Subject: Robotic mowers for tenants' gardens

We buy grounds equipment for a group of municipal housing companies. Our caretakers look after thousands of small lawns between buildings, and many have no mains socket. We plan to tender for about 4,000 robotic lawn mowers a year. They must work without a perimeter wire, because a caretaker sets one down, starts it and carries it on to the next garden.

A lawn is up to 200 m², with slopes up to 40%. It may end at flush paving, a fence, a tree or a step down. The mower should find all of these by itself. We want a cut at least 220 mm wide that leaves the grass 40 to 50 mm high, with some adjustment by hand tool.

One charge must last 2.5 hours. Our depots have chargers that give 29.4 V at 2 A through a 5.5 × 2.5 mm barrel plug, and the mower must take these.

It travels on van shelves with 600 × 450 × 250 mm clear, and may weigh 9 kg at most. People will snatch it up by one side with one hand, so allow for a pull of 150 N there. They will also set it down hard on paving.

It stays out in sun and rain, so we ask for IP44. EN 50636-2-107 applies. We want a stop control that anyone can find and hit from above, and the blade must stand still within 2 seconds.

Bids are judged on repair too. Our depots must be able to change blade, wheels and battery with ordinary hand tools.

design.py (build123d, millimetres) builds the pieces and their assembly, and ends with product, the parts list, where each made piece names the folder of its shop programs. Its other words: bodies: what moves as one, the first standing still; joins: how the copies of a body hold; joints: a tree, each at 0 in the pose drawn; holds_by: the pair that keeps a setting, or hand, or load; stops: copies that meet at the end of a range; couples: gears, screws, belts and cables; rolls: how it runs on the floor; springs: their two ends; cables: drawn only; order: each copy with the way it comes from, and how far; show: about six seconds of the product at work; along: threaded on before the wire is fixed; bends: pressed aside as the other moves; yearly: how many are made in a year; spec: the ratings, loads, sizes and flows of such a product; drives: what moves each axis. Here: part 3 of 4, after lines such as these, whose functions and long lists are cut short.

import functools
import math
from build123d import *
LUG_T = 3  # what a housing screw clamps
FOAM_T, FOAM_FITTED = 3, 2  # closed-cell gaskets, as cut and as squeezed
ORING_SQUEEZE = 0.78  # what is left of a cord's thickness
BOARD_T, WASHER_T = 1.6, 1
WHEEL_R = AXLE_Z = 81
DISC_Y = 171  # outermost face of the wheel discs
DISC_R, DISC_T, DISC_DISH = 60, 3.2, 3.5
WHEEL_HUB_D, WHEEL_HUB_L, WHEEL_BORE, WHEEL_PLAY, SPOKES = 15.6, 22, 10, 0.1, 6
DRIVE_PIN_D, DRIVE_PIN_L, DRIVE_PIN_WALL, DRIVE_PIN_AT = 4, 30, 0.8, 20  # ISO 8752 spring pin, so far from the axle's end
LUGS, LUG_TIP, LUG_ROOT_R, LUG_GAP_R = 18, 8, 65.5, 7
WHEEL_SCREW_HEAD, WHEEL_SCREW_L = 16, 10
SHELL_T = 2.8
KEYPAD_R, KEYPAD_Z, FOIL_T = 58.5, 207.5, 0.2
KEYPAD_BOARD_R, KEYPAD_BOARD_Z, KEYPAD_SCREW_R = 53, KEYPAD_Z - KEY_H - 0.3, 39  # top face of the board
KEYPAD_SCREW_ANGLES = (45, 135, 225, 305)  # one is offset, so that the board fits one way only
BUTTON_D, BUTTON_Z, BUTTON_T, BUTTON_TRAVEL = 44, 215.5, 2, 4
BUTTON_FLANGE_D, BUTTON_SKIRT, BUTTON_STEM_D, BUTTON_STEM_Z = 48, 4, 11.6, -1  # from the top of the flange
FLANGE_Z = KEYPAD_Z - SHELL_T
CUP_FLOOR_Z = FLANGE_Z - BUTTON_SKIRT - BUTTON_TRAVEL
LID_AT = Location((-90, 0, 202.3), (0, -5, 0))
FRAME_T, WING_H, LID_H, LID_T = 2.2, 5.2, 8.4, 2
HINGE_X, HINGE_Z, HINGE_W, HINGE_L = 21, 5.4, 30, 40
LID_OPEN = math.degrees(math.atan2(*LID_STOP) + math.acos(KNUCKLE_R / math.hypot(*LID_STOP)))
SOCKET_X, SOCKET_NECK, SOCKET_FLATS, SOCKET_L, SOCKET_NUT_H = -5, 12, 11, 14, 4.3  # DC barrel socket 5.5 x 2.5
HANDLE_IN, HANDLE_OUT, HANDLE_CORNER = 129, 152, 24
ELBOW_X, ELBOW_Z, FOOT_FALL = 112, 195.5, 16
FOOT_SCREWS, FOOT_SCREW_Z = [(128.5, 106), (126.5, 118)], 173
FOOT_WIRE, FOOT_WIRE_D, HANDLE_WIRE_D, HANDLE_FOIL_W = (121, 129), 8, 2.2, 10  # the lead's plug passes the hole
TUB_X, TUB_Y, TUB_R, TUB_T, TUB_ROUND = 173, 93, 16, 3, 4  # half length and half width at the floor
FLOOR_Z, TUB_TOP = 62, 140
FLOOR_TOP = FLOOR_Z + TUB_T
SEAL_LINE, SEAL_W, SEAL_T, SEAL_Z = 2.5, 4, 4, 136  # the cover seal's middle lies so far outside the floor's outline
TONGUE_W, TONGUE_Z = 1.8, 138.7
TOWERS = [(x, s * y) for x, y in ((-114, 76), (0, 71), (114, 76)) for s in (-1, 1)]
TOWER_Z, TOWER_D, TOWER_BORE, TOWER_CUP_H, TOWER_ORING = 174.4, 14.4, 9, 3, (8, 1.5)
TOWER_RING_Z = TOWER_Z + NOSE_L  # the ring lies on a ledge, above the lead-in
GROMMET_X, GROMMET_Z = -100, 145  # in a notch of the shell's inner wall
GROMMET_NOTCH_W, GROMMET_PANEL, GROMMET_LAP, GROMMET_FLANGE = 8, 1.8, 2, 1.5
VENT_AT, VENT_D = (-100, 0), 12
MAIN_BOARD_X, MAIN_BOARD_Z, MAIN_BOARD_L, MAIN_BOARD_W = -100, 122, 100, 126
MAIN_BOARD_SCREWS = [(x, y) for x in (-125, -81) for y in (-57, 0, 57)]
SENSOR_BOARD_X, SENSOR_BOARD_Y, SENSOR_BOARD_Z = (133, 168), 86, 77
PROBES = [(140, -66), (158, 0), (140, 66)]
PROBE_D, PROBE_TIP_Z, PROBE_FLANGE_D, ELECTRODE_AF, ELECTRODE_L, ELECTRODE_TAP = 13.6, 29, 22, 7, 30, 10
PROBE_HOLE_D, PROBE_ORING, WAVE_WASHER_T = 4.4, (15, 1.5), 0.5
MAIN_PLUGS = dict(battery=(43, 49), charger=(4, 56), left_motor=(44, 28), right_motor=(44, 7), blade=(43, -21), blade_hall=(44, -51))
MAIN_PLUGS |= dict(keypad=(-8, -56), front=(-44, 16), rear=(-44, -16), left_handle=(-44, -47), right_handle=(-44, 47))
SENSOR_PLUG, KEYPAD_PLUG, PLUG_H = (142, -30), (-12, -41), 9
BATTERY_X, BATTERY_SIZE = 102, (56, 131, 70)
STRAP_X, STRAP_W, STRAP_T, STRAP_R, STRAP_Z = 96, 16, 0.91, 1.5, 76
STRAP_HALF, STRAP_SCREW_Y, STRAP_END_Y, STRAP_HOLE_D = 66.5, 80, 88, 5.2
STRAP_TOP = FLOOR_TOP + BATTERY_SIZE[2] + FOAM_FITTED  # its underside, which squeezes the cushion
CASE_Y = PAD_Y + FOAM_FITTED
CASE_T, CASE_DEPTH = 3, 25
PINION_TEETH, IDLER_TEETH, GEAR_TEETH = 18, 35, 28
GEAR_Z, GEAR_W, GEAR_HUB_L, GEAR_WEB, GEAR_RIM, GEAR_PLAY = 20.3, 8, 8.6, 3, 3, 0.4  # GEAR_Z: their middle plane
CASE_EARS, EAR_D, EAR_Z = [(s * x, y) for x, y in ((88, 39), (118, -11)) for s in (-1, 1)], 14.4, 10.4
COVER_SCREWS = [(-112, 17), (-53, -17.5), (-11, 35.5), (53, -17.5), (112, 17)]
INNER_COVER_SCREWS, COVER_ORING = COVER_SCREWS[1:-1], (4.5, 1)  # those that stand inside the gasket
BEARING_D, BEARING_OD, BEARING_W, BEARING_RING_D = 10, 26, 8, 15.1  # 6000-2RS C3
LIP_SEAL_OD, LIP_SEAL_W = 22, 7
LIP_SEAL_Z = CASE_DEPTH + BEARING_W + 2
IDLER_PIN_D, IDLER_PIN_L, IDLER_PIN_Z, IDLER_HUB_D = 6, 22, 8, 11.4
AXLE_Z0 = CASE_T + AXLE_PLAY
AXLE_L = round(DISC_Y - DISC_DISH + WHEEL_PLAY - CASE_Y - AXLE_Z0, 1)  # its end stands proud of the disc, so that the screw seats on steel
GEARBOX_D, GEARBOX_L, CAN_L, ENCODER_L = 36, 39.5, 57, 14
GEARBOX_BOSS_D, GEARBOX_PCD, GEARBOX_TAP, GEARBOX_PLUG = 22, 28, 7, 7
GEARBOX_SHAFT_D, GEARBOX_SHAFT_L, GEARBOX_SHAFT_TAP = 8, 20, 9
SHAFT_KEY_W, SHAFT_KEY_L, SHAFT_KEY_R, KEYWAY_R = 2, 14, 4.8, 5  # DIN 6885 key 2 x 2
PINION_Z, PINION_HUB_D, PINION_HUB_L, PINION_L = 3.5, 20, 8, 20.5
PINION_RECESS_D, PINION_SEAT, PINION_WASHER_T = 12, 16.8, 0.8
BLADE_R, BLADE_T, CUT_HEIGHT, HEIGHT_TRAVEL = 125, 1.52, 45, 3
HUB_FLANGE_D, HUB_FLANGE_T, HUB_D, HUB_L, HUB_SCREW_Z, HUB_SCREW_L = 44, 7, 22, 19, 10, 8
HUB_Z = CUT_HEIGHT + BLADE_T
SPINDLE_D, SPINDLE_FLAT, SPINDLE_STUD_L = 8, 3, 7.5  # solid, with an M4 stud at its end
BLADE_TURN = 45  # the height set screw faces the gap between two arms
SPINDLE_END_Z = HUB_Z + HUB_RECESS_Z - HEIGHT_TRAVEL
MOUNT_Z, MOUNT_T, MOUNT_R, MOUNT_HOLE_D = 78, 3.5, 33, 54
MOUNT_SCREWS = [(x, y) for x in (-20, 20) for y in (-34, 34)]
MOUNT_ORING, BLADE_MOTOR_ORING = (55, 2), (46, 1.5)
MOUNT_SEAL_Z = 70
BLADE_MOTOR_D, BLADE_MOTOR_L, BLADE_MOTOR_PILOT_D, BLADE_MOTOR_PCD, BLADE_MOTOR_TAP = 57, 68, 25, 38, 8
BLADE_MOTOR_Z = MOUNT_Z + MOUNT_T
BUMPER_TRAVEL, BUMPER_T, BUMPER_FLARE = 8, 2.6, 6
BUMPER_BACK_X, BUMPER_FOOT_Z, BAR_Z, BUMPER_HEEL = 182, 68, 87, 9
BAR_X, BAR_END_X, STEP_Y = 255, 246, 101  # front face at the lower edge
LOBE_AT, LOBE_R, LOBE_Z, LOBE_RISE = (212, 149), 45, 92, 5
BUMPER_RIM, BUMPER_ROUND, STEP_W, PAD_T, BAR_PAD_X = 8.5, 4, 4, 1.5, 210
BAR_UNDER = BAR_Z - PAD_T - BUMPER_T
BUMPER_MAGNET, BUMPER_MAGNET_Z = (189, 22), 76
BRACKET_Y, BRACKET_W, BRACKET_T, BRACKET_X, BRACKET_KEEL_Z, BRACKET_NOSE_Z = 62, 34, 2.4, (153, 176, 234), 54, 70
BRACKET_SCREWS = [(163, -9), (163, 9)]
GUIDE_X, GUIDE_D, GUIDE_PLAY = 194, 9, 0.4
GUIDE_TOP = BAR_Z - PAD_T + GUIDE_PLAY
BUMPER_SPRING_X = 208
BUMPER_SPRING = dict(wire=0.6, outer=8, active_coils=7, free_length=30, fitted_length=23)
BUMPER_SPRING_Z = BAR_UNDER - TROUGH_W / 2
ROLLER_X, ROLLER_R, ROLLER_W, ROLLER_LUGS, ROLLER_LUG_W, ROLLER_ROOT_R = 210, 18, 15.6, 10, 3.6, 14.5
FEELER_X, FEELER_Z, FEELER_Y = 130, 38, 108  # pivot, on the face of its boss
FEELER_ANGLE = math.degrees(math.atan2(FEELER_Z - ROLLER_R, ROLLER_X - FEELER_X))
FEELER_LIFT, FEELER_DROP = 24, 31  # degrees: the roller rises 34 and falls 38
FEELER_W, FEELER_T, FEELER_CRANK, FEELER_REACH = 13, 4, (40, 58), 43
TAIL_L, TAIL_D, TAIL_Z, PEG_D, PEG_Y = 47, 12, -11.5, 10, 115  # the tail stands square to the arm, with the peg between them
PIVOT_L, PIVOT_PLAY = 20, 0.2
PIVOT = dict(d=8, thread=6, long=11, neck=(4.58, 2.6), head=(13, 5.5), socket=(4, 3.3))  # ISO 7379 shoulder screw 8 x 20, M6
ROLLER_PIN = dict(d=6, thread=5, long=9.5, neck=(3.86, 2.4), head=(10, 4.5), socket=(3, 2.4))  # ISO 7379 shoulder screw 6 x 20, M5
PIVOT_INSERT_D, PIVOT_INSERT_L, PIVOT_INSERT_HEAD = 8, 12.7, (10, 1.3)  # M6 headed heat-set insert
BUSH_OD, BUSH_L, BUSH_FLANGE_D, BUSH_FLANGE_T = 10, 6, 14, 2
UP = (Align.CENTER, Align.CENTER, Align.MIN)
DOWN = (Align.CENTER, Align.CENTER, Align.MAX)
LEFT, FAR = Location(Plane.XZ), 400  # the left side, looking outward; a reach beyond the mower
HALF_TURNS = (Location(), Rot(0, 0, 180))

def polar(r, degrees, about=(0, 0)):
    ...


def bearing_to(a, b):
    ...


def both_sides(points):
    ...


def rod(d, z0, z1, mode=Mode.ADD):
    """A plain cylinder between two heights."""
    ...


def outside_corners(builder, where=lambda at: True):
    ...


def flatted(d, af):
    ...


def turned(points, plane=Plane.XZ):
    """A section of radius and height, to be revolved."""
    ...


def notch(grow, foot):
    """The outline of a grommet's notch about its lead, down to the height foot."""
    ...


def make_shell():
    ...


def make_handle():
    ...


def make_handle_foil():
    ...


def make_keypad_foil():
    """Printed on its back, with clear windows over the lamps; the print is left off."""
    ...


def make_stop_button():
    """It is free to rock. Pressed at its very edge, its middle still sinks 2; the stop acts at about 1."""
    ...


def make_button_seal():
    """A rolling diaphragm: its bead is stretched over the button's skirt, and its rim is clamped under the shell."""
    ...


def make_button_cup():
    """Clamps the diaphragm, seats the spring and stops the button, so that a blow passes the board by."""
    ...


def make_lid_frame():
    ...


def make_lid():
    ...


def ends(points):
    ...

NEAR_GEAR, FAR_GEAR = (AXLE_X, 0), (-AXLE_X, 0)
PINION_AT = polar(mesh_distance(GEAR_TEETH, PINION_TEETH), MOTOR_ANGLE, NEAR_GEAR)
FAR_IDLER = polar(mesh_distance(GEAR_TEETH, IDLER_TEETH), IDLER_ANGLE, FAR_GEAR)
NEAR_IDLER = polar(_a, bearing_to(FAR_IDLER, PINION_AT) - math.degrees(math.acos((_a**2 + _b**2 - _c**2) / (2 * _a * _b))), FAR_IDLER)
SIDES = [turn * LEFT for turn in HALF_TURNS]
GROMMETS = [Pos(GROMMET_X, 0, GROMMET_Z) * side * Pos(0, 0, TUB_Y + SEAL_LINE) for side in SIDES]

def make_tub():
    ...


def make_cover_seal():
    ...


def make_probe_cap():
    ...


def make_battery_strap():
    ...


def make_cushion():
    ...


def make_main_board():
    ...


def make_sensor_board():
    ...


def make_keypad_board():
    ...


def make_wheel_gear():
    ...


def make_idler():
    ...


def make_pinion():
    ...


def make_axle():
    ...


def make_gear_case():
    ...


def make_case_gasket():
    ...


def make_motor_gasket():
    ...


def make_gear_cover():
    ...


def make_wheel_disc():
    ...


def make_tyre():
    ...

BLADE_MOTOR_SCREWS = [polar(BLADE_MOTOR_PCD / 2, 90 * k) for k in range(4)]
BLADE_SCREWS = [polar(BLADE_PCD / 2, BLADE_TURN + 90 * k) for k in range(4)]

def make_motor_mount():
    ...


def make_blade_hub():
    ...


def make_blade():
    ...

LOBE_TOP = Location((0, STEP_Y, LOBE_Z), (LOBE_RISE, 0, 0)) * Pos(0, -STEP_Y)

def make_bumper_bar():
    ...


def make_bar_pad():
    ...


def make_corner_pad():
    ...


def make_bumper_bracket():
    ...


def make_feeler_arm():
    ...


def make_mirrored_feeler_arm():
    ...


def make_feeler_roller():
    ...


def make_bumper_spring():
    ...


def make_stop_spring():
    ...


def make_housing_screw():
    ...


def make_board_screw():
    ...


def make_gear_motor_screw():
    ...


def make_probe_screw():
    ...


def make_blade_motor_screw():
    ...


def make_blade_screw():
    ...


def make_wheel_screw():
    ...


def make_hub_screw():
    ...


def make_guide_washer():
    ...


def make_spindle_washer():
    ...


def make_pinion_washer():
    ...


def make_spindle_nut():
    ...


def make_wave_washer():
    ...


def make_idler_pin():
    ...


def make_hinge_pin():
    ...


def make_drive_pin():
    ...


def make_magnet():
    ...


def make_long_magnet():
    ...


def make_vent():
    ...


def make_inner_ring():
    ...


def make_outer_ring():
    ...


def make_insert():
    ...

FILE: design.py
def make_pivot_insert():
    with BuildPart() as insert:
        rod(PIVOT_INSERT_D, -PIVOT_INSERT_L, 0)
        rod(PIVOT_INSERT_HEAD[0], -PIVOT_INSERT_HEAD[1], 0)
        rod(PIVOT["thread"], -PIVOT_INSERT_L, 0, Mode.SUBTRACT)
    return insert.part


def make_roller_bush():
    with BuildPart() as bush:
        rod(BUSH_OD, BUSH_FLANGE_T - BUSH_L, 0)
        rod(BUSH_FLANGE_D, 0, BUSH_FLANGE_T)
        rod(ROLLER_PIN["d"] + 0.04, -BUSH_L, BUSH_L, Mode.SUBTRACT)
        rims = bush.edges().filter_by(GeomType.CIRCLE).group_by(Axis.Z)
        chamfer(rims[0] + rims[-1], 0.3)
    return bush.part


def shoulder_screw(d, thread, long, neck, head, socket):
    with BuildPart() as part:
        rod(head[0], PIVOT_L, PIVOT_L + head[1])
        chamfer(part.edges().group_by(Axis.Z)[-1], 0.4)
        with BuildSketch(Plane.XY.offset(PIVOT_L + head[1])):
            RegularPolygon(socket[0] / 2, 6, major_radius=False)
        extrude(amount=-socket[1], mode=Mode.SUBTRACT)
        rod(d, 0, PIVOT_L)
        rod(neck[0], -neck[1], 0)
        rod(thread, -long, -neck[1])
        chamfer(part.edges().group_by(Axis.Z)[0], 0.5)
    return part.part


def make_pivot_screw():
    return shoulder_screw(**PIVOT)


def make_roller_screw():
    return shoulder_screw(**ROLLER_PIN)


def o_ring(bore, cord):
    with BuildPart() as part:
        Torus((bore + cord) / 2, cord / 2)
    return part.part


def make_probe_o_ring():
    return o_ring(*PROBE_ORING)


def make_mount_o_ring():
    return o_ring(*MOUNT_ORING)


def make_blade_motor_o_ring():
    return o_ring(*BLADE_MOTOR_ORING)


def make_tower_o_ring():
    return o_ring(*TOWER_ORING)


def make_cover_o_ring():
    return o_ring(*COVER_ORING)


def make_lip_seal():
    """The air side lies on z = 0."""
    r, out, w = BEARING_D / 2, LIP_SEAL_OD / 2, LIP_SEAL_W
    case = [(out - 0.4, 0), (out, 0.7), (out, w - 0.7), (out - 0.4, w), (out - 1.5, w), (out - 1.7, 2)]
    lips = [(r + 2.1, 2), (r + 2.1, 3.9), (r + 2.8, 4.6), (r + 2.1, 6.6), (r + 1.6, 6.6), (r, 5), (r + 1.4, 2), (r + 1.4, 1.3), (r, 0.7), (r, 0.3), (r + 1.5, 0)]
    with BuildPart() as seal:
        revolve(turned(case + lips), Axis.Z)
    return seal.part


def make_electrode():
    with BuildPart() as standoff:
        with BuildSketch():
            RegularPolygon(ELECTRODE_AF / 2, 6, major_radius=False, rotation=30)
        extrude(amount=ELECTRODE_L)
        for z in (0, ELECTRODE_L - ELECTRODE_TAP):
            rod(4, z, z + ELECTRODE_TAP, Mode.SUBTRACT)
    return standoff.part


def make_grommet():
    """Slit to its flat side, which closes the wall's edge against the cover seal; it is drawn shut round the lead."""
    with BuildPart() as grommet:
        extrude(notch(0, TONGUE_Z), GROMMET_PANEL / 2, both=True)
        for s in (-1, 1):
            extrude(Pos(0, 0, s * GROMMET_PANEL / 2) * notch(GROMMET_LAP, TUB_TOP + 0.6), GROMMET_FLANGE, dir=(0, 0, s))
        rod(HANDLE_WIRE_D, -GROMMET_NOTCH_W, GROMMET_NOTCH_W, Mode.SUBTRACT)
    return grommet.part


def make_socket():
    with BuildPart() as socket:
        rod(13.8, 0, 2)
        chamfer(socket.edges().group_by(Axis.Z)[-1], 0.5)
        extrude(flatted(SOCKET_NECK, SOCKET_FLATS), -SOCKET_L)
        rod(6.3, -8, 2, Mode.SUBTRACT)
        rod(2.45, -8, 1)
        with Locations((-4, 0, -SOCKET_L), (0, 0, -SOCKET_L), (4, 0, -SOCKET_L)):
            Box(0.4, 2.2, 4.5, align=DOWN)  # solder tags
    return socket.part


def make_socket_nut():
    with BuildPart() as nut:
        with BuildSketch():
            RegularPolygon(7, 6, major_radius=False)
            Circle(SOCKET_NECK / 2, mode=Mode.SUBTRACT)
        extrude(amount=-SOCKET_NUT_H)
    return nut.part


def make_battery():
    with BuildPart() as pack:
        Box(*BATTERY_SIZE, align=UP)
        fillet(pack.edges().filter_by(Axis.Z), 9)
        fillet(outside_corners(pack), 1.5)
    return pack.part


GEARBOX_HOLES = [polar(GEARBOX_PCD / 2, 45 + 90 * k) for k in range(4)]


def make_gear_motor():
    """Planetary gearbox, motor and encoder; the front face lies on z = 0."""
    end = -GEARBOX_L - CAN_L
    with BuildPart() as motor:
        rod(GEARBOX_D, -GEARBOX_L, 0)
        chamfer(motor.edges().filter_by(GeomType.CIRCLE), 0.4)
        rod(GEARBOX_D - 0.2, end, -GEARBOX_L)
        fillet(motor.edges().group_by(Axis.Z)[0], 1)
        rod(GEARBOX_D - 4, end - ENCODER_L, end)
        rod(GEARBOX_BOSS_D, 0, 2.5)
        rod(GEARBOX_SHAFT_D + 0.2, -GEARBOX_TAP, 2.5, Mode.SUBTRACT)
        with Locations(*GEARBOX_HOLES):
            rod(3, -GEARBOX_TAP, 0, Mode.SUBTRACT)
        with Locations((0, GEARBOX_PLUG, end - ENCODER_L)):
            Box(15, 5, 4.5, align=DOWN)  # six-way plug
    return motor.part


def make_gear_motor_shaft():
    with BuildPart() as shaft:
        rod(GEARBOX_SHAFT_D - 0.02, -GEARBOX_TAP, GEARBOX_SHAFT_L)
        chamfer(shaft.edges().group_by(Axis.Z)[-1], 0.4)
        rod(GEARBOX_SHAFT_D + 3, PINION_Z - 0.8, PINION_Z)  # collar
        with Locations((0, 0, PINION_Z + 1)):
            Box(SHAFT_KEY_R, SHAFT_KEY_W - 0.02, SHAFT_KEY_L, align=(Align.MIN, Align.CENTER, Align.MIN))
        rod(3, GEARBOX_SHAFT_L - GEARBOX_SHAFT_TAP, GEARBOX_SHAFT_L, Mode.SUBTRACT)
    return shaft.part


def make_blade_motor():
    """The flange lies on z = 0 and the shaft points down."""
    with BuildPart() as motor:
        rod(BLADE_MOTOR_D, 0, BLADE_MOTOR_L)
        chamfer(motor.edges().filter_by(GeomType.CIRCLE), 1)
        for z in (11, BLADE_MOTOR_L - 20):
            with BuildSketch(Plane.XY.offset(z)):
                Circle(BLADE_MOTOR_D / 2)
                Circle(BLADE_MOTOR_D / 2 - 0.4, mode=Mode.SUBTRACT)
            extrude(amount=0.6, mode=Mode.SUBTRACT)  # joints of the end shields
        rod(BLADE_MOTOR_PILOT_D, -2, 0)
        rod(BEARING_D + 0.2, -2, BLADE_MOTOR_L - 10, Mode.SUBTRACT)
        with Locations(*BLADE_MOTOR_SCREWS):
            rod(4, 0, BLADE_MOTOR_TAP, Mode.SUBTRACT)
    return motor.part


SPINDLE_END = SPINDLE_END_Z - BLADE_MOTOR_Z


def make_blade_motor_shaft():
    shoulder = HUB_Z + HUB_L + HEIGHT_TRAVEL - BLADE_MOTOR_Z
    with BuildPart() as shaft:
        rod(SPINDLE_D - 0.03, SPINDLE_END, shoulder)
        chamfer(shaft.edges().group_by(Axis.Z)[0], 0.3)
        with Locations((SPINDLE_FLAT + 2, 0, HUB_Z + HUB_SCREW_Z - BLADE_MOTOR_Z)):
            Box(4, SPINDLE_D, 2 * HEIGHT_TRAVEL + 6, mode=Mode.SUBTRACT)
        rod(BEARING_D, shoulder, BLADE_MOTOR_L - 10)
        rod(4, SPINDLE_END - SPINDLE_STUD_L, SPINDLE_END)
    return shaft.part


# ======== Places


def meshed(at, teeth, phase, next_at, next_teeth):
    """The turn at which a gear's teeth fall into those of the one before it."""
    way = bearing_to(at, next_at)
    return way + 180 + 180 / next_teeth - (phase - way) * teeth / next_teeth


def nearest_turn(phase, teeth, aim, every=360):
    """The same mesh, turned on by whole teeth until it is nearest to aim."""
    return min((phase + 360 * k / teeth for k in range(teeth)), key=lambda a: abs((a - aim + every / 2) % every - every / 2)) % 360


PINION_TURN = nearest_turn(meshed(NEAR_GEAR, GEAR_TEETH, 0, PINION_AT, PINION_TEETH), PINION_TEETH, 170)
NEAR_IDLER_TURN = meshed(PINION_AT, PINION_TEETH, PINION_TURN, NEAR_IDLER, IDLER_TEETH)
FAR_IDLER_TURN = meshed(NEAR_IDLER, IDLER_TEETH, NEAR_IDLER_TURN, FAR_IDLER, IDLER_TEETH)
FAR_GEAR_TURN = nearest_turn(meshed(FAR_IDLER, IDLER_TEETH, FAR_IDLER_TURN, FAR_GEAR, GEAR_TEETH), GEAR_TEETH, 0, 360 / LUGS)

FLIP, ALONG_X = Rot(180, 0, 0), Rot(0, 90, 0)
UNITS = [side * Pos(0, AXLE_Z, CASE_Y) for side in SIDES]  # left, right
MOTORS = [unit * Pos(*PINION_AT) for unit in UNITS]
PINIONS = [motor * Rot(0, 0, PINION_TURN) for motor in MOTORS]
IDLERS = [unit * Pos(*at) * Rot(0, 0, turn) for unit in UNITS for at, turn in ((NEAR_IDLER, NEAR_IDLER_TURN), (FAR_IDLER, FAR_IDLER_TURN))]
AXLES = [unit * Pos(*at) * Rot(0, 0, turn) for unit in UNITS for at, turn in ((NEAR_GEAR, 0), (FAR_GEAR, FAR_GEAR_TURN))]
BEARINGS = [axle * Pos(0, 0, z) for axle in AXLES for z in (AXLE_Z0, CASE_DEPTH)]
WHEELS = [axle * Pos(0, 0, DISC_Y - CASE_Y) for axle in AXLES]
FEELERS = [side * Pos(x, FEELER_Z, FEELER_Y) * Rot(0, 0, turn) for side in SIDES for x, turn in ((FEELER_X, -FEELER_ANGLE), (-FEELER_X, 180 + FEELER_ANGLE))]
HANDS = (1, -1, 1, -1)  # of the feelers' arms
ROLLERS = [side * Pos(x, ROLLER_R, FEELER_Y + FEELER_REACH) * Rot(0, 0, 90) for side in SIDES for x in (ROLLER_X, -ROLLER_X)]
ROLLER_Z = (PIVOT_L - ROLLER_W) / 2
BRACKETS = [end * Pos(0, s * BRACKET_Y) for end in HALF_TURNS for s in (-1, 1)]  # rear, front
CORNER_PADS = [LOBE_TOP * Pos(0, 0, -PAD_T), Location((0, -STEP_Y, LOBE_Z), (180 - LOBE_RISE, 0, 0)) * Pos(0, -STEP_Y)]  # the left one lies face down
PROBE_PLACES = [Pos(*at, FLOOR_Z) for at in ends(PROBES)]
PROBE_SEAT = SENSOR_BOARD_Z + BOARD_T - FLOOR_Z
SOCKET_AT = LID_AT * Pos(SOCKET_X, 0, FRAME_T)
CORNERS = ("left rear", "left front", "right front", "right rear")

if __name__ == "__main__":
    shell, handle, handle_foil, keypad_foil, stop_button, stop_spring = make_shell(), make_handle(), make_handle_foil(), make_keypad_foil(), make_stop_button(), make_stop_spring()
    lid_frame, lid, hinge_pin, socket, socket_nut = make_lid_frame(), make_lid(), make_hinge_pin(), make_socket(), make_socket_nut()
    tub, cover_seal, vent, grommet = make_tub(), make_cover_seal(), make_vent(), make_grommet()
    battery, battery_strap, cushion = make_battery(), make_battery_strap(), make_cushion()
    main_board, sensor_board, keypad_board = make_main_board(), make_sensor_board(), make_keypad_board()
    probe_cap, electrode, probe_o_ring, probe_screw = make_probe_cap(), make_electrode(), make_probe_o_ring(), make_probe_screw()
    gear_case, gear_cover, case_gasket, motor_gasket = make_gear_case(), make_gear_cover(), make_case_gasket(), make_motor_gasket()
    gear_motor, gear_motor_shaft, gear_motor_screw = make_gear_motor(), make_gear_motor_shaft(), make_gear_motor_screw()
    pinion, pinion_washer, idler, idler_pin, wheel_gear = make_pinion(), make_pinion_washer(), make_idler(), make_idler_pin(), make_wheel_gear()
    axle, inner_ring, outer_ring, lip_seal = make_axle(), make_inner_ring(), make_outer_ring(), make_lip_seal()
    wheel_disc, tyre, wheel_screw, drive_pin = make_wheel_disc(), make_tyre(), make_wheel_screw(), make_drive_pin()
    motor_mount, mount_o_ring, blade_motor, blade_motor_shaft, blade_motor_screw = make_motor_mount(), make_mount_o_ring(), make_blade_motor(), make_blade_motor_shaft(), make_blade_motor_screw()
    blade_hub, hub_screw, spindle_washer, spindle_nut, blade, blade_screw = make_blade_hub(), make_hub_screw(), make_spindle_washer(), make_spindle_nut(), make_blade(), make_blade_screw()
    bumper_bar, bar_pad, corner_pad, bumper_bracket, bumper_spring, guide_washer = make_bumper_bar(), make_bar_pad(), make_corner_pad(), make_bumper_bracket(), make_bumper_spring(), make_guide_washer()
    plain_arm, mirrored_arm, pivot_screw, pivot_insert = make_feeler_arm(), make_mirrored_feeler_arm(), make_pivot_screw(), make_pivot_insert()
    feeler_roller, roller_bush, roller_screw, insert = make_feeler_roller(), make_roller_bush(), make_roller_screw(), make_insert()
    magnet, long_magnet, housing_screw, board_screw, wave_washer = make_magnet(), make_long_magnet(), make_housing_screw(), make_board_screw(), make_wave_washer()
    button_seal, button_cup, tower_o_ring, cover_o_ring, blade_motor_o_ring = make_button_seal(), make_button_cup(), make_tower_o_ring(), make_cover_o_ring(), make_blade_motor_o_ring()

    assembly = Compound(children=[
        Location() * tub,  # Chassis tub-1
        Pos(0, 0, SEAL_Z) * cover_seal,  # Cover seal-1
        Pos(*VENT_AT, FLOOR_TOP) * vent,  # Vent membrane-1
        *[place * grommet for place in GROMMETS],  # Grommet
        *[Pos(*at, TOWER_RING_Z + TOWER_ORING[1] / 2) * tower_o_ring for at in TOWERS],  # Tower O-ring
        Location() * shell,  # Shell-1
        *[Pos(*at, TOWER_Z - LUG_T) * FLIP * housing_screw for at in TOWERS],  # Shell screw
        *[turn * handle for turn in HALF_TURNS],  # Handle
        *[turn * handle_foil for turn in HALF_TURNS],  # Handle sensor foil
        *[turn * Pos(s * x, y, FOOT_SCREW_Z - LUG_T) * FLIP * housing_screw for turn in HALF_TURNS for s in (-1, 1) for x, y in FOOT_SCREWS],  # Handle screw
        Pos(0, 0, KEYPAD_Z) * keypad_foil,  # Keypad foil-1
        Pos(0, 0, FLANGE_Z) * stop_button,  # Stop button-1
        Pos(0, 0, FLANGE_Z) * button_seal,  # Button seal-1
        Pos(0, 0, FLANGE_Z + BUTTON_STEM_Z) * magnet,  # Stop magnet-1
        Pos(0, 0, CUP_FLOOR_Z) * stop_spring,  # Stop spring-1
        Location() * button_cup,  # Button cup-1
        Pos(0, 0, KEYPAD_BOARD_Z - BOARD_T) * keypad_board,  # Keypad board-1
        *[Pos(*polar(KEYPAD_SCREW_R, a), KEYPAD_BOARD_Z - BOARD_T) * FLIP * board_screw for a in KEYPAD_SCREW_ANGLES],  # Keypad board screw
        LID_AT * lid_frame,  # Lid frame-1
        LID_AT * lid,  # Socket lid-1
        *[LID_AT * Pos(HINGE_X, 0, HINGE_Z) * side * Pos(0, 0, HINGE_L / 2) * hinge_pin for side in SIDES],  # Hinge pin
        SOCKET_AT * socket,  # Charging socket-1
        SOCKET_AT * Pos(0, 0, -FRAME_T - SHELL_T) * socket_nut,  # Socket nut-1
        Pos(BATTERY_X, 0, FLOOR_TOP) * battery,  # Battery-1
        Pos(STRAP_X, 0, STRAP_TOP - FOAM_T) * cushion,  # Battery cushion-1

        Pos(STRAP_X, 0, STRAP_Z) * battery_strap,  # Battery strap-1
        *[Pos(STRAP_X, s * STRAP_SCREW_Y, STRAP_Z + STRAP_T) * housing_screw for s in (-1, 1)],  # Strap screw
        Pos(MAIN_BOARD_X, 0, MAIN_BOARD_Z) * main_board,  # Main board-1
        *[Pos(*at, MAIN_BOARD_Z + BOARD_T) * board_screw for at in MAIN_BOARD_SCREWS],  # Main board screw
        *[end * Pos(0, 0, SENSOR_BOARD_Z) * sensor_board for end in HALF_TURNS],  # Sensor board
        *[place * probe_cap for place in PROBE_PLACES],  # Grass probe cap
        *[place * Pos(0, 0, -ELECTRODE_L) * electrode for place in PROBE_PLACES],  # Probe electrode
        *[place * Pos(0, 0, -ORING_SQUEEZE * PROBE_ORING[1] / 2) * probe_o_ring for place in PROBE_PLACES],  # Probe O-ring
        *[place * Pos(0, 0, PROBE_SEAT) * wave_washer for place in PROBE_PLACES],  # Probe wave washer
        *[place * Pos(0, 0, PROBE_SEAT + WAVE_WASHER_T) * probe_screw for place in PROBE_PLACES],  # Probe screw, thread lock
        *[unit * gear_case for unit in UNITS],  # Gear case
        *[unit * Pos(0, 0, CASE_DEPTH - FOAM_FITTED) * case_gasket for unit in UNITS],  # Case gasket
        *[unit * Pos(*at, CASE_DEPTH + ORING_SQUEEZE * COVER_ORING[1] / 2) * cover_o_ring for unit in UNITS for at in INNER_COVER_SCREWS],  # Cover screw O-ring
        *[unit * Pos(0, 0, CASE_DEPTH) * gear_cover for unit in UNITS],  # Gear cover
        *[unit * Pos(*at, CASE_DEPTH + LUG_T) * housing_screw for unit in UNITS for at in COVER_SCREWS],  # Gear cover screw
        *[unit * Pos(*at, EAR_Z + LUG_T) * housing_screw for unit in UNITS for at in CASE_EARS],  # Gear case screw
        *[place * Pos(0, 0, -(FOAM_T + FOAM_FITTED) / 2) * motor_gasket for place in MOTORS],  # Motor gasket
        *[place * gear_motor for place in MOTORS],  # Wheel gear motor
        *[place * gear_motor_shaft for place in PINIONS],  # Wheel gear motor shaft
        *[place * Pos(*at, CASE_T) * gear_motor_screw for place in MOTORS for at in GEARBOX_HOLES],  # Gear motor screw, thread lock
        *[place * Pos(0, 0, PINION_Z) * pinion for place in PINIONS],  # Pinion
        *[place * Pos(0, 0, PINION_Z + PINION_SEAT) * pinion_washer for place in PINIONS],  # Pinion washer
        *[place * Pos(0, 0, PINION_Z + PINION_SEAT + PINION_WASHER_T) * gear_motor_screw for place in PINIONS],  # Pinion screw, thread lock
        *[place * Pos(0, 0, IDLER_PIN_Z) * idler_pin for place in IDLERS],  # Idler pin
        *[place * Pos(0, 0, GEAR_Z) * idler for place in IDLERS],  # Idler gear
        *[place * Pos(0, 0, GEAR_Z) * wheel_gear for place in AXLES],  # Wheel gear
        *[place * Pos(0, 0, AXLE_Z0) * axle for place in AXLES],  # Axle
        *[place * inner_ring for place in BEARINGS],  # Axle bearing inner ring
        *[place * outer_ring for place in BEARINGS],  # Axle bearing outer ring
        *[place * Pos(0, 0, LIP_SEAL_Z + LIP_SEAL_W) * FLIP * lip_seal for place in AXLES],  # Axle seal
        *[place * Pos(0, -DRIVE_PIN_L / 2, AXLE_Z0 + AXLE_L - DRIVE_PIN_AT) * LEFT * drive_pin for place in AXLES],  # Drive pin
        *[place * wheel_disc for place in WHEELS],  # Wheel disc
        *[place * tyre for place in WHEELS],  # Tyre
        *[place * Pos(0, 0, WHEEL_PLAY - DISC_DISH) * wheel_screw for place in WHEELS],  # Wheel screw
        Pos(0, 0, MOUNT_Z) * motor_mount,  # Blade motor mount-1
        Pos(0, 0, MOUNT_Z + ORING_SQUEEZE * MOUNT_ORING[1] / 2) * mount_o_ring,  # Mount O-ring-1
        *[Pos(*at, BLADE_MOTOR_Z) * housing_screw for at in MOUNT_SCREWS],  # Mount screw
        Pos(0, 0, MOUNT_SEAL_Z) * lip_seal,  # Spindle seal-1
        Pos(0, 0, BLADE_MOTOR_Z - ORING_SQUEEZE * BLADE_MOTOR_ORING[1] / 2) * blade_motor_o_ring,  # Blade motor O-ring-1
        Pos(0, 0, BLADE_MOTOR_Z) * blade_motor,  # Blade motor-1
        Pos(0, 0, BLADE_MOTOR_Z) * blade_motor_shaft,  # Blade motor shaft-1
        *[Pos(*at, MOUNT_Z) * FLIP * blade_motor_screw for at in BLADE_MOTOR_SCREWS],  # Blade motor screw, thread lock
        Pos(0, 0, HUB_Z) * blade_hub,  # Blade hub-1
        Pos(SPINDLE_FLAT + HUB_SCREW_L, 0, HUB_Z + HUB_SCREW_Z) * ALONG_X * hub_screw,  # Height set screw-1
        Pos(0, 0, SPINDLE_END_Z - WASHER_T) * spindle_washer,  # Spindle washer-1
        Pos(0, 0, SPINDLE_END_Z - WASHER_T) * FLIP * spindle_nut,  # Spindle nut-1
        Location((0, 0, CUT_HEIGHT), (0, 0, BLADE_TURN)) * blade,  # Star blade-1
        *[Pos(*at, CUT_HEIGHT) * FLIP * blade_screw for at in BLADE_SCREWS],  # Blade screw, thread lock
        *[end * bumper_bar for end in HALF_TURNS],  # Bumper bar
        *[end * Pos(0, 0, BAR_Z - PAD_T) * bar_pad for end in HALF_TURNS],  # Bar pad
        *[end * place * corner_pad for end in HALF_TURNS for place in CORNER_PADS],  # Corner pad
        *[end * Pos(*at, BUMPER_MAGNET_Z) * long_magnet for end in HALF_TURNS for at in both_sides([BUMPER_MAGNET])],  # Bumper magnet
        *[place * bumper_bracket for place in BRACKETS],  # Bumper bracket
        *[place * Pos(*at, FLOOR_Z - LUG_T) * FLIP * housing_screw for place in BRACKETS for at in BRACKET_SCREWS],  # Bracket screw
        *[place * Pos(BUMPER_SPRING_X, 0, BUMPER_SPRING_Z) * ALONG_X * bumper_spring for place in BRACKETS],  # Bumper spring
        *[place * Pos(GUIDE_X, 0, GUIDE_TOP) * guide_washer for place in BRACKETS],  # Guide washer
        *[place * Pos(GUIDE_X, 0, GUIDE_TOP + WASHER_T) * housing_screw for place in BRACKETS],  # Guide screw
        *[place * pivot_insert for place in FEELERS],  # Pivot insert
        *[place * pivot_screw for place in FEELERS],  # Pivot screw, thread lock
        *[place * plain_arm for place in FEELERS[::2]],  # Feeler arm
        *[place * mirrored_arm for place in FEELERS[1::2]],  # Feeler arm, mirrored
        *[place * Pos(0, hand * TAIL_L, TAIL_Z) * long_magnet for place, hand in zip(FEELERS, HANDS)],  # Feeler magnet
        *[place * insert for place in ROLLERS],  # Roller insert
        *[place * roller_screw for place in ROLLERS],  # Roller screw, thread lock
        *[place * Pos(0, 0, ROLLER_Z) * feeler_roller for place in ROLLERS],  # Feeler roller
        *[place * end * roller_bush for place in ROLLERS for end in (Pos(0, 0, ROLLER_Z) * FLIP, Pos(0, 0, ROLLER_Z + ROLLER_W))],  # Roller bush
    ])


# ======== Product


def one(name, k):
    return f"{name}-{k + 1}"


def lot(name, count, k=0):
    """The k-th set of so many copies."""
    return [one(name, k * count + i) for i in range(count)]


def spot(place, *at):
    return [round(v, 3) for v in (place * Pos(*at)).position]


def heading(place, *way):
    return [round(v, 4) for v in (place * Pos(*way)).position - place.position]


def put(copies, way=None, travel=0, **more):
    step = {"put": [copies] if isinstance(copies, str) else copies, **more}
    return {**step, "from": list(way), "travel": travel} if way else step


def group(name, *steps):
    return {"group": name, "steps": list(steps)}


def made(folder, material, finish, **more):
    return {"folder": folder, "material": material, "finish": finish, **more}


def bought(name, material, finish, grams, **more):
    return {"bought": name, "material": material, "finish": finish, "grams": grams, **more}


def thread(male, d, pitch, z0, z1, at=(0, 0)):
    return {"male": male, "d": d, "pitch": pitch, "from": [*at, z0], "to": [*at, z1]}


def hinge(name, on, moves, place, **more):
    return {"name": name, "type": "hinge", "on": on, "moves": moves, "at": spot(place, 0, 0, 0), "axis": [0, 1, 0], **more}


def plug(name):
    x, y = MAIN_PLUGS[name]
    return MAIN_BOARD_X + x, y, MAIN_BOARD_Z + BOARD_T + PLUG_H


def cable(d, colour, start, leaves, between, name):
    """A lead that ends from above in its plug on the main board. A point between may have its direction after its place."""
    points = [start, *[point[:3] for point in between], plug(name)]
    ways = [leaves, *[point[3:] or Vector(b) - Vector(a) for point, a, b in zip(between, points, points[2:])], BELOW]
    return {"d": d, "finish": f"{colour} plastic", "through": [["chassis", list(at), [round(v, 3) for v in Vector(way).normalized()]] for at, way in zip(points, ways)]}


ABOVE, BELOW = (0, 0, 1), (0, 0, -1)
OUT = [heading(side, 0, 0, 1) for side in SIDES]
IN = OUT[::-1]
LID_UP = heading(LID_AT, 0, 0, 1)
LID_DOWN = [-v for v in LID_UP]
HOUSING_SCREW, BOARD_SCREW = {"bought": "TAPPING 4.2x13", "material": "stainless steel A2"}, {"bought": "TAPPING 2.9x9.5", "material": "stainless steel A2"}
GEAR_MOTOR = "36 mm planetary gear motor 100:1, 24 V, 60 rpm, 3 N m, with Hall encoder, suppression capacitors and a keyed, tapped shaft"
BLADE_MOTOR = "brushless motor 57 mm, 24 V, 4000 rpm, 0.2 N m, with Hall sensors, two ball bearings and a shaft end to order"
BEARING = "sealed ball bearing 6000-2RS C3, 10 x 26 x 8"
ARMS = [one(("Feeler arm", "Feeler arm, mirrored")[k % 2], k // 2) for k in range(4)]
BLACK, TEAL = "#1b1c1f plastic", "#008c86 plastic"
GEAR_RATIO = GEAR_TEETH / PINION_TEETH
MOTOR_END = GEARBOX_L + CAN_L + ENCODER_L + 4.5


def drive_unit(side):
    """One side's gear case, built up on the bench; its gears are greased before the cover goes on."""
    out, into, axles = OUT[side], IN[side], (2 * side, 2 * side + 1)
    bearing = lambda k: [one("Axle bearing inner ring", k), one("Axle bearing outer ring", k)]
    return group(
        f"drive unit {side + 1}",
        put(one("Gear case", side)),
        put(lot("Idler pin", 2, side), out, 25),
        put([one("Wheel gear motor", side), one("Wheel gear motor shaft", side)], into, 25),
        put(lot("Gear motor screw, thread lock", 4, side), out, 30),
        put(one("Pinion", side), out, 25),
        put(one("Pinion washer", side), out, 10),
        put(one("Pinion screw, thread lock", side), out, 15),
        *[step for k in axles for step in (
            group(f"axle {k + 1}", put(one("Axle", k)), put(bearing(2 * k), into, 12), put(one("Wheel gear", k), out, 60), put(bearing(2 * k + 1), out, 50)),
            put(f"@axle {k + 1}", out, 25),
        )],
        *[put(one("Idler gear", k), out, 25) for k in axles],
        put(one("Case gasket", side), out, 50),
        group(f"gear cover {side + 1}", put(one("Gear cover", side)), put(lot("Cover screw O-ring", 3, side), into, 5), put(lot("Axle seal", 2, side), out, 10)),
        put(f"@gear cover {side + 1}", out, 50),
        put(lot("Gear cover screw", 5, side), out, 20),
        *[put(one("Drive pin", k), heading(AXLES[k], 0, 1, 0), 25) for k in axles],
        put(one("Motor gasket", side), into, MOTOR_END + 5),
    )


def feeler(k):
    out, into = OUT[k // 2], IN[k // 2]
    return [
        put(one("Pivot insert", k), out, 15),
        group(
            f"feeler {k + 1}",
            put(ARMS[k]),
            put(one("Feeler magnet", k), into, 8),
            put(one("Roller insert", k), out, 10),
            group(f"roller {k + 1}", put(one("Feeler roller", k)), put(one("Roller bush", 2 * k), into, 6), put(one("Roller bush", 2 * k + 1), out, 6)),
            put(f"@roller {k + 1}", out, 10),
            put(one("Roller screw, thread lock", k), out, 32),
        ),
        put(f"@feeler {k + 1}", out, 60),
        put(one("Pivot screw, thread lock", k), out, 34),
    ]


def bumper(end):
    return [
        put(lot("Bumper bracket", 2, end), BELOW, 35),
        put(lot("Bracket screw", 4, end), BELOW, 20),
        put(lot("Bumper spring", 2, end), ABOVE, 12),
        group(f"bumper {end + 1}", put(one("Bumper bar", end)), put(lot("Bumper magnet", 2, end), BELOW, 12), put(one("Bar pad", end), ABOVE, 10), put(lot("Corner pad", 2, end), ABOVE, 10)),
        put(f"@bumper {end + 1}", ABOVE, 110),
        put(lot("Guide washer", 2, end), ABOVE, 10),
        put(lot("Guide screw", 2, end), ABOVE, 15),
    ]


def handle_wire(s, name):
    """It stays with the shell: taut from the handle's foot to the grommet, and in a loop inside, so that the shell can be tipped aside."""
    (x, y), wall = FOOT_WIRE, TUB_Y + SEAL_LINE
    outside = [(-x, s * y, 180, 0, -s * 0.1, -1), (-113, s * 121, 160)]
    grommet = [(GROMMET_X, s * (wall + out), GROMMET_Z, 0, -s, 0) for out in (4, -3)]
    loop = [(px, s * py, pz) for px, py, pz in ((-88, 84, 148), (-50, 85, 154), (-26, 79, 165), (-46, 69, 176), (-92, 64, 178), (-126, 56, 168))]
    return cable(HANDLE_WIRE_D, "black", (4 - ELBOW_X, s * (HANDLE_IN + HANDLE_OUT) / 2, 193), (-1, -s * 0.7, -0.4), [*outside, *grommet, *loop], name)


product = {
    "name": "Robotic lawn mower",
    "yearly": 4000,
    "pieces": {
        "Chassis tub": made("chassis_tub", "PP-GF30", BLACK),
        "Cover seal": made("cover_seal", "foam", "black foam"),
        "Vent membrane": bought("weldable vent membrane 12 mm on PP fleece, IP67", "PP", "white plastic", 0.1),
        "Grommet": bought("slit slide-in grommet for an 8 mm notch in a 2 mm wall, one lead of 2.2", "rubber EPDM", "black rubber", 0.6),
        "Tower O-ring": {"bought": "ORING 8x1.5", "material": "rubber EPDM"},
        "Shell": made("shell", "ASA", TEAL),
        "Shell screw": HOUSING_SCREW,
        "Handle": made("handle", "PA6-GF30", "#a9aeb4 plastic"),
        "Handle sensor foil": bought("self-adhesive laminated copper foil tape 10 mm, touch electrode with lead", "copper and PET", "black plastic", 2, flexible=True),
        "Handle screw": HOUSING_SCREW,
        "Keypad foil": made("keypad_foil", "PET", "#84878a plastic", flexible=True),
        "Stop button": made("stop_button", "PC", "#e0232a plastic"),
        "Button seal": made("button_seal", "rubber EPDM", "black rubber"),
        "Button cup": made("button_cup", "PA6-GF30", BLACK),
        "Stop magnet": {"bought": "MAGNET 8x3"},
        "Stop spring": made("stop_spring", "stainless steel 304", "stainless steel"),
        "Keypad board": made("keypad_board", "FR4", "green"),
        "Keypad board screw": BOARD_SCREW,
        "Lid frame": made("lid_frame", "ASA", BLACK),
        "Socket lid": made("socket_lid", "ASA", BLACK),
        "Hinge pin": bought("slotted spring pin ISO 13337 3 x 16, light duty, stainless", "stainless spring steel 301", "stainless steel", 0.3, flexible=True),
        # The socket has the stock M12 size, in the grade that is rated for the charger's 29.4 V.
        "Charging socket": bought("DC barrel socket, panel 5.5 x 2.5, M12, 30 V 5 A", "PA6, glass-filled", "black plastic", 2.6, threads=[thread(True, SOCKET_NECK, 1, 0, -SOCKET_L)]),
        "Socket nut": bought("panel nut M12 x 1", "brass, nickel-plated", "nickel", 2.1, threads=[thread(False, SOCKET_NECK, 1, 0, -SOCKET_NUT_H)]),
        "Battery": bought("lithium-ion battery 7S3P 25.9 V 6.9 Ah, with protection board, balancing, thermistor and 15 A fuse", "18650 cells in shrink sleeve", "#2458b0 plastic", 1080),
        "Battery cushion": made("battery_cushion", "foam", "black foam"),
        "Battery strap": made("battery_strap", "stainless steel 304", "stainless steel"),
        "Strap screw": HOUSING_SCREW,
        "Main board": made("main_board", "FR4", "green"),
        "Main board screw": BOARD_SCREW,
        "Sensor board": made("sensor_board", "FR4", "green"),
        "Grass probe cap": made("probe_cap", "ASA", BLACK),
        "Probe electrode": bought("hexagon standoff M4 x 30, female-female, 7 across flats, brass", "brass", "brass", 9.18, threads=[thread(False, 4, 0.7, 0, ELECTRODE_TAP), thread(False, 4, 0.7, ELECTRODE_L, ELECTRODE_L - ELECTRODE_TAP)]),
        "Probe O-ring": {"bought": "ORING 15x1.5", "material": "rubber EPDM"},
        "Probe wave washer": {"bought": "DIN137 M4", "material": "stainless steel A2"},
        "Probe screw, thread lock": {"bought": "ISO7045 M4x25", "material": "stainless steel A2"},
        "Gear case": made("gear_case", "PA6-GF30", BLACK),
        "Case gasket": made("case_gasket", "foam", "black foam"),
        "Cover screw O-ring": {"bought": "ORING 4.5x1", "material": "rubber NBR"},
        "Gear cover": made("gear_cover", "PA6-GF30", BLACK),
        "Gear cover screw": HOUSING_SCREW,
        "Gear case screw": HOUSING_SCREW,
        "Motor gasket": made("motor_gasket", "foam", "black foam"),
        "Wheel gear motor": bought(GEAR_MOTOR, "steel and zinc", "steel", 409, threads=[thread(False, 3, 0.5, 0, -GEARBOX_TAP, at) for at in GEARBOX_HOLES]),
        "Wheel gear motor shaft": bought(GEAR_MOTOR, "steel C45", "steel", 11, threads=[thread(False, 3, 0.5, GEARBOX_SHAFT_L, GEARBOX_SHAFT_L - GEARBOX_SHAFT_TAP)]),
        "Gear motor screw, thread lock": {"bought": "ISO7045 M3x8"},
        "Pinion": made("pinion", "steel C45", "blackened steel"),
        "Pinion washer": bought("large washer ISO7093 M3.5, 11 x 0.8, zinc steel", "mild steel", "zinc steel", 0.53),
        "Pinion screw, thread lock": {"bought": "ISO7045 M3x8"},
        "Idler pin": {"bought": "ISO2338 6x22"},
        "Idler gear": made("idler_gear", "acetal (POM)", "white plastic"),
        "Wheel gear": made("wheel_gear", "PA6-GF30", "#c9c2a8 plastic"),
        "Axle": made("axle", "stainless steel 303", "stainless steel"),
        "Axle bearing inner ring": bought(BEARING, "bearing steel 100Cr6", "steel", 6),
        "Axle bearing outer ring": bought(BEARING, "bearing steel 100Cr6", "steel", 13),
        "Axle seal": bought("rotary shaft seal 10 x 22 x 7, type AS, nbr", "rubber NBR", "black rubber", 4.6),
        "Drive pin": bought("slotted spring pin ISO 8752 4 x 30, heavy duty, stainless", "stainless spring steel 301", "stainless steel", 1.8),
        "Wheel disc": made("wheel_disc", "ASA", "#e4e1d2 plastic"),
        "Tyre": made("tyre", "rubber EPDM", "#35332f rubber"),
        "Wheel screw": bought("truss head socket screw M5 x 10, head 16, A2, with nylon patch", "stainless steel A2", "stainless steel", 6, threads=[thread(True, 5, 0.8, 0, -WHEEL_SCREW_L)]),
        "Blade motor mount": made("motor_mount", "PA6-GF30", BLACK),
        "Mount O-ring": {"bought": "ORING 55x2", "material": "rubber EPDM"},
        "Mount screw": HOUSING_SCREW,
        "Spindle seal": bought("rotary shaft seal 10 x 22 x 7, type AS, fkm", "rubber FKM", "brown rubber", 4.6),
        "Blade motor O-ring": {"bought": "ORING 46x1.5", "material": "rubber EPDM"},
        "Blade motor": bought(BLADE_MOTOR, "steel, copper and aluminium", "blackened steel", 700, threads=[thread(False, 4, 0.7, 0, BLADE_MOTOR_TAP, at) for at in BLADE_MOTOR_SCREWS]),
        "Blade motor shaft": bought(BLADE_MOTOR, "stainless steel 420", "stainless steel", 50, threads=[thread(True, 4, 0.7, SPINDLE_END, SPINDLE_END - SPINDLE_STUD_L)]),
        "Blade motor screw, thread lock": {"bought": "ISO7380 M4x10", "material": "stainless steel A2"},
        "Blade hub": made("blade_hub", "aluminium 6061-T6", "anodised aluminium"),
        "Height set screw": bought("socket set screw M5 x 8, flat point, A2, with nylon patch", "stainless steel A2", "stainless steel", 1.1, threads=[thread(True, 5, 0.8, 0, -HUB_SCREW_L)]),
        "Spindle washer": bought("large washer ISO7093 M4, 12 x 1, A2", "stainless steel A2", "stainless steel", 0.8),
        "Spindle nut": {"bought": "ISO10511 M4", "material": "stainless steel A2"},
        "Star blade": made("star_blade", "stainless steel 420", "stainless steel"),
        "Blade screw, thread lock": {"bought": "ISO7380 M5x8", "material": "stainless steel A2"},
        "Bumper bar": made("bumper_bar", "ASA", "#d3d2cf plastic"),
        "Bar pad": made("bar_pad", "rubber EPDM", "#33353b rubber"),
        "Corner pad": made("corner_pad", "rubber EPDM", "#33353b rubber"),
        "Bumper magnet": {"bought": "MAGNET 8x6"},
        "Bumper bracket": made("bumper_bracket", "PA6-GF30", BLACK),
        "Bracket screw": HOUSING_SCREW,
        "Bumper spring": made("bumper_spring", "stainless steel 304", "stainless steel"),
        "Guide washer": bought("large washer ISO7093 M5, 15 x 1, A2", "stainless steel A2", "stainless steel", 1.2),
        "Guide screw": HOUSING_SCREW,
        "Pivot insert": bought("headed heat-set insert M6 x 12.7, body 8, head 10", "brass", "brass", 2.7, threads=[thread(False, 6, 1, 0, -PIVOT_INSERT_L)]),
        "Pivot screw, thread lock": bought("shoulder screw 8 x 20, M6, ISO 7379, A2", "stainless steel A2", "stainless steel", 15.1, threads=[thread(True, 6, 1, -PIVOT["neck"][1], -PIVOT["long"])]),
        "Feeler arm": made("feeler_arm", "PA6-GF30", BLACK),
        "Feeler arm, mirrored": made("feeler_arm_mirrored", "PA6-GF30", BLACK),
        "Feeler magnet": {"bought": "MAGNET 8x6"},
        "Roller insert": {"bought": "INSERT M5x8"},
        "Roller screw, thread lock": bought("shoulder screw 6 x 20, M5, ISO 7379, A2", "stainless steel A2", "stainless steel", 8.2, threads=[thread(True, 5, 0.8, -ROLLER_PIN["neck"][1], -ROLLER_PIN["long"])]),
        "Feeler roller": made("feeler_roller", "acetal (POM)", "#2b2a28 plastic"),
        "Roller bush": bought("flanged sintered bush 6 x 10 x 6, flange 14 x 2", "sintered bronze SINT-A50, oil-soaked", "bronze, brass-coloured", 3),
    },
    "bodies": {
        "chassis": ["Chassis tub-1"],
        **{f"{name} wheel": [one(piece, k) for piece in ("Axle", "Wheel gear", "Drive pin", "Wheel disc", "Tyre", "Wheel screw")] + lot("Axle bearing inner ring", 2, k) for k, name in enumerate(CORNERS)},
        **{f"{name} pinion": [one(piece, k) for piece in ("Wheel gear motor shaft", "Pinion", "Pinion washer", "Pinion screw, thread lock")] for k, name in enumerate(("left", "right"))},
        **{f"{name} idler": [one("Idler gear", k)] for k, name in enumerate(CORNERS)},
        "spindle": ["Blade motor shaft-1", "Spindle washer-1", "Spindle nut-1"],
        "blade": ["Blade hub-1", "Height set screw-1", "Star blade-1", *lot("Blade screw, thread lock", 4)],
        **{f"{name} bumper": [one("Bumper bar", k), one("Bar pad", k), *lot("Corner pad", 2, k), *lot("Bumper magnet", 2, k)] for k, name in enumerate(("rear", "front"))},
        **{f"{name} feeler": [ARMS[k], *[one(piece, k) for piece in ("Feeler magnet", "Roller insert", "Roller screw, thread lock")]] for k, name in enumerate(CORNERS)},
        **{f"{name} roller": [one("Feeler roller", k), *lot("Roller bush", 2, k)] for k, name in enumerate(CORNERS)},
        "stop button": ["Stop button-1", "Stop magnet-1"],
        "lid": ["Socket lid-1"],
    },
    "joins": [
        ["Vent membrane-1", "Chassis tub-1", "weld"],
        ["Keypad foil-1", "Shell-1", "glue"],
        ["Lid frame-1", "Shell-1", "glue"],
        ["Stop magnet-1", "Stop button-1", "glue"],
        ["Charging socket-1", "Lid frame-1", "glue"],  # bedded in sealant, and held by its nut
        ["Battery cushion-1", "Battery strap-1", "glue"],
        *[[one("Case gasket", k), one("Gear case", k), "glue"] for k in range(2)],
        ["Spindle seal-1", "Blade motor mount-1", "press"],
        *[[one("Hinge pin", k), "Lid frame-1", "press"] for k in range(2)],  # spring pins, drawn as closed by their holes
        *[[one("Handle sensor foil", k), one("Handle", k), "glue"] for k in range(2)],
        *[[one("Bar pad", k), one("Bumper bar", k), "glue"] for k in range(2)],
        *[[one("Probe electrode", k), one("Grass probe cap", k), "glue"] for k in range(6)],
        *[[one("Axle bearing outer ring", k), one(("Gear case", "Gear cover")[k % 2], k // 4), "press"] for k in range(8)],
        *[[one("Axle bearing inner ring", k), one("Axle", k // 2), "press"] for k in range(8)],
        *[[one("Roller bush", k), one("Feeler roller", k // 2), "press"] for k in range(8)],
        *[join for k in range(4) for join in (
            [one("Idler pin", k), one("Gear case", k // 2), "press"],
            [one("Axle seal", k), one("Gear cover", k // 2), "press"],
            [one("Drive pin", k), one("Axle", k), "press"],
            [one("Tyre", k), one("Wheel disc", k), "press"],  # stretched over the flange onto the keyed rim
            [one("Corner pad", k), one("Bumper bar", k // 2), "glue"],
            [one("Bumper magnet", k), one("Bumper bar", k // 2), "glue"],
            [one("Feeler magnet", k), ARMS[k], "glue"],
            [one("Pivot insert", k), "Chassis tub-1", "press"],  # both inserts are knurled and set hot
            [one("Roller insert", k), ARMS[k], "press"],
        )],
    ],
    "joints": [
        *[hinge(f"{name} wheel", "chassis", f"{name} wheel", AXLES[k]) for k, name in enumerate(CORNERS)],
        *[hinge(f"{name} pinion", "chassis", f"{name} pinion", PINIONS[k]) for k, name in enumerate(("left", "right"))],
        *[hinge(f"{name} idler", "chassis", f"{name} idler", IDLERS[k]) for k, name in enumerate(CORNERS)],
        hinge("blade", "chassis", "spindle", Pos(0, 0, BLADE_MOTOR_Z), axis=list(ABOVE)),
        {"name": "cutting height", "type": "slide", "on": "spindle", "moves": "blade", "at": [0, 0, HUB_Z], "axis": list(ABOVE), "range": [-HEIGHT_TRAVEL, HEIGHT_TRAVEL], "holds_by": ["Height set screw-1", "Blade motor shaft-1"]},
        *[{"name": f"{name} bumper", "type": "slide", "on": "chassis", "moves": f"{name} bumper", "at": spot(end, GUIDE_X, 0, BAR_UNDER), "axis": heading(end, -1, 0, 0), "range": [0, BUMPER_TRAVEL]} for name, end in zip(("rear", "front"), HALF_TURNS)],
        *[hinge(f"{name} feeler", "chassis", f"{name} feeler", FEELERS[k], axis=[0, -1 if "rear" in name else 1, 0], range=[-FEELER_DROP, FEELER_LIFT], holds_by="load", lifted=True) for k, name in enumerate(CORNERS)],  # the lawn carries them, and they fall over an edge
        *[hinge(f"{name} roller", f"{name} feeler", f"{name} roller", ROLLERS[k]) for k, name in enumerate(CORNERS)],
        {"name": "stop button", "type": "slide", "on": "chassis", "moves": "stop button", "at": [0, 0, FLANGE_Z], "axis": list(BELOW), "range": [0, BUTTON_TRAVEL]},
        hinge("socket lid", "chassis", "lid", LID_AT * Pos(HINGE_X, 0, HINGE_Z), range=[0, round(LID_OPEN)], holds_by=["Hinge pin-1", "Socket lid-1"]),
    ],
    "stops": [
        {"joint": "cutting height", "at": -HEIGHT_TRAVEL, "between": ["Blade hub-1", "Spindle washer-1"]},
        {"joint": "cutting height", "at": HEIGHT_TRAVEL, "between": ["Blade hub-1", "Blade motor shaft-1"]},
        *[{"joint": f"{name} bumper", "at": at, "between": [one("Bumper bar", k), one("Bumper bracket", 2 * k)]} for k, name in enumerate(("rear", "front")) for at in (0, BUMPER_TRAVEL)],
        *[{"joint": f"{name} feeler", "at": at, "between": [ARMS[k], "Chassis tub-1"]} for k, name in enumerate(CORNERS) for at in (-FEELER_DROP, FEELER_LIFT)],
        {"joint": "stop button", "at": 0, "between": ["Stop button-1", "Shell-1"]},
        {"joint": "stop button", "at": BUTTON_TRAVEL, "between": ["Stop button-1", "Button cup-1"]},
        *[{"joint": "socket lid", "at": at, "between": ["Socket lid-1", "Lid frame-1"]} for at in (0, round(LID_OPEN))],
    ],
    "couples": [
        couple
        for k, (side, near, far) in enumerate((("left", *CORNERS[:2]), ("right", *CORNERS[2:])))
        for couple in (
            {"follows": f"{side} pinion", "drive": f"{near} wheel", "ratio": -GEAR_RATIO, "between": [one("Pinion", k), one("Wheel gear", 2 * k)]},
            {"follows": f"{near} idler", "drive": f"{side} pinion", "ratio": -PINION_TEETH / IDLER_TEETH, "between": [one("Idler gear", 2 * k), one("Pinion", k)]},
            {"follows": f"{far} idler", "drive": f"{near} idler", "ratio": -1, "between": [one("Idler gear", 2 * k + 1), one("Idler gear", 2 * k)]},
            {"follows": f"{far} wheel", "drive": f"{far} idler", "ratio": -IDLER_TEETH / GEAR_TEETH, "between": [one("Wheel gear", 2 * k + 1), one("Idler gear", 2 * k + 1)]},
        )
    ],
    "drives": [
        *[{"joint": f"{CORNERS[2 * k]} wheel", "by": [one("Wheel gear motor", k), one("Wheel gear motor shaft", k)], "rated": 2, "peak": 4, "speed": 212} for k in range(2)],
        {"joint": "blade", "by": ["Blade motor-1", "Blade motor shaft-1"], "rated": 0.2, "peak": 0.4, "speed": 24000},
    ],
    "rolls": {"along": [-1, 0, 0], "wheels": [[f"{name} {joint}", one(piece, k)] for joint, piece in (("wheel", "Tyre"), ("roller", "Feeler roller")) for k, name in enumerate(CORNERS)]},
    "bends": [["Button seal-1", "Stop button-1"]],
    "springs": [
        {"copy": "Stop spring-1", "from": ["chassis", [0, 0, CUP_FLOOR_Z]], "to": ["stop button", [0, 0, BUTTON_Z - BUTTON_T]]},
        *[{"copy": one("Bumper spring", k), "from": ["chassis", spot(place, BUMPER_SPRING_X, 0, BUMPER_SPRING_Z)], "to": [f"{('rear', 'front')[k // 2]} bumper", spot(place, BUMPER_SPRING_X + BUMPER_SPRING["fitted_length"], 0, BUMPER_SPRING_Z)]} for k, place in enumerate(BRACKETS)],
    ],
    # Rails: 25.9 V from the battery (15 A fuse in the pack, 10 A on the main board), 8 A at the peak; 29.4 V 2 A from the charging socket
    # through a fuse and a diode; 12 V 0.5 A from the step-down converter, which the on/off key latches on, for the gate drivers; from it
    # a second converter gives 5 V 0.2 A for the blade motor's Hall sensors and the buzzer, and through a regulator 3.3 V 0.15 A for logic,
    # encoders, keypad and sensor boards. The 12 V rail stays up for some 3 s after switching off, until the blade stands.
    # Wheel motors: one bridge each, which limits a jammed motor to 1.4 A, the gearbox's rated torque; the six-core lead carries the winding and the encoder.
    # Blade motor: three half bridges, 4 A rated and 7 A at the peak, on a three-core lead; its Hall sensors on a five-core lead.
    # Grass probes, bumper and feeler Hall sensors: on the two sensor boards, each with an eight-core lead to the processor's inputs.
    # A fallen feeler's signal also goes to a gate that holds the blade motor's windings shorted while it lasts, whatever the firmware does;
    # after that the processor starts the blade again only when all six probes feel grass.
    # Keys, lamps and stop button: keypad lead. A press, a lost magnet, a dead sensor, a loose lead or a reset of the processor trips a latch,
    # which only the start key clears; while it is tripped, gates hold all three drives with their windings shorted, whatever the firmware does.
    # Handle foils: a shielded wire each. Their leads, the keypad's and the charger's lie in loops, so that the shell can be tipped aside and unplugged.
    "cables": [
        cable(5, "red", (BATTERY_X - BATTERY_SIZE[0] / 2, 46, 122), (-1, 0, 0), [(30, 48, 136), (-36, 49, 156)], "battery"),
        cable(3, "red", tuple(spot(SOCKET_AT, 0, 0, -SOCKET_L - 4.5)), LID_DOWN, [(-84, 12, 167), (-40, 24, 163), (10, 32, 159), (54, 34, 156), (76, 44, 168), (54, 55, 180), (-10, 55, 180), (-66, 56, 175), (-93, 56, 154)], "charger"),
        cable(4, "black", tuple(spot(MOTORS[0], 0, GEARBOX_PLUG, -MOTOR_END)), IN[0], [(36, 41, 106), (4, 41, 118), (-22, 36, 141), (-42, 31, 151, -1, -0.2, 0)], "left_motor"),
        cable(4, "black", tuple(spot(MOTORS[1], 0, GEARBOX_PLUG, -MOTOR_END)), IN[1], [(-50, -38, 104), (-36, -43, 120), (-35, -25, 138), (-44, -4, 151, -0.8, 0.7, 0)], "right_motor"),
        cable(5, "black", (-10, -18, BLADE_MOTOR_Z + BLADE_MOTOR_L), ABOVE, [(-33, -20, 172), (-56, -21, 154)], "blade"),
        cable(3, "grey", (4, -20, BLADE_MOTOR_Z + BLADE_MOTOR_L), ABOVE, [(-8, -32, 164), (-44, -48, 154)], "blade_hall"),
        cable(4, "grey", (*KEYPAD_PLUG, KEYPAD_BOARD_Z - BOARD_T - PLUG_H), BELOW, [(2, -44, 171), (50, -42, 164), (100, -30, 160), (118, 0, 160), (92, 18, 166), (30, 12, 174), (-30, 4, 178), (-70, -20, 176), (-92, -48, 170), (-105, -57, 152)], "keypad"),
        cable(4, "grey", (*SENSOR_PLUG, SENSOR_BOARD_Z + BOARD_T + PLUG_H), ABOVE, [(146, -42, 124), (128, -56, 146), (60, -57, 146), (0, -56, 152), (-40, -60, 162), (-84, -40, 160), (-128, -22, 156)], "rear"),
        cable(4, "grey", (-SENSOR_PLUG[0], -SENSOR_PLUG[1], SENSOR_BOARD_Z + BOARD_T + PLUG_H), ABOVE, [(-156, 33, 112), (-165, 41, 134, 0, 0, 1), (-154, 28.5, 150, 0.65, -0.75, 0)], "front"),
        handle_wire(-1, "left_handle"),
        handle_wire(1, "right_handle"),
    ],
    "order": [
        put("Chassis tub-1"),
        put("Vent membrane-1", ABOVE, 115),
        *[step for k in range(2) for step in (drive_unit(k), put(f"@drive unit {k + 1}", OUT[k], MOTOR_END + 15), put(lot("Gear case screw", 4, k), OUT[k], 30))],
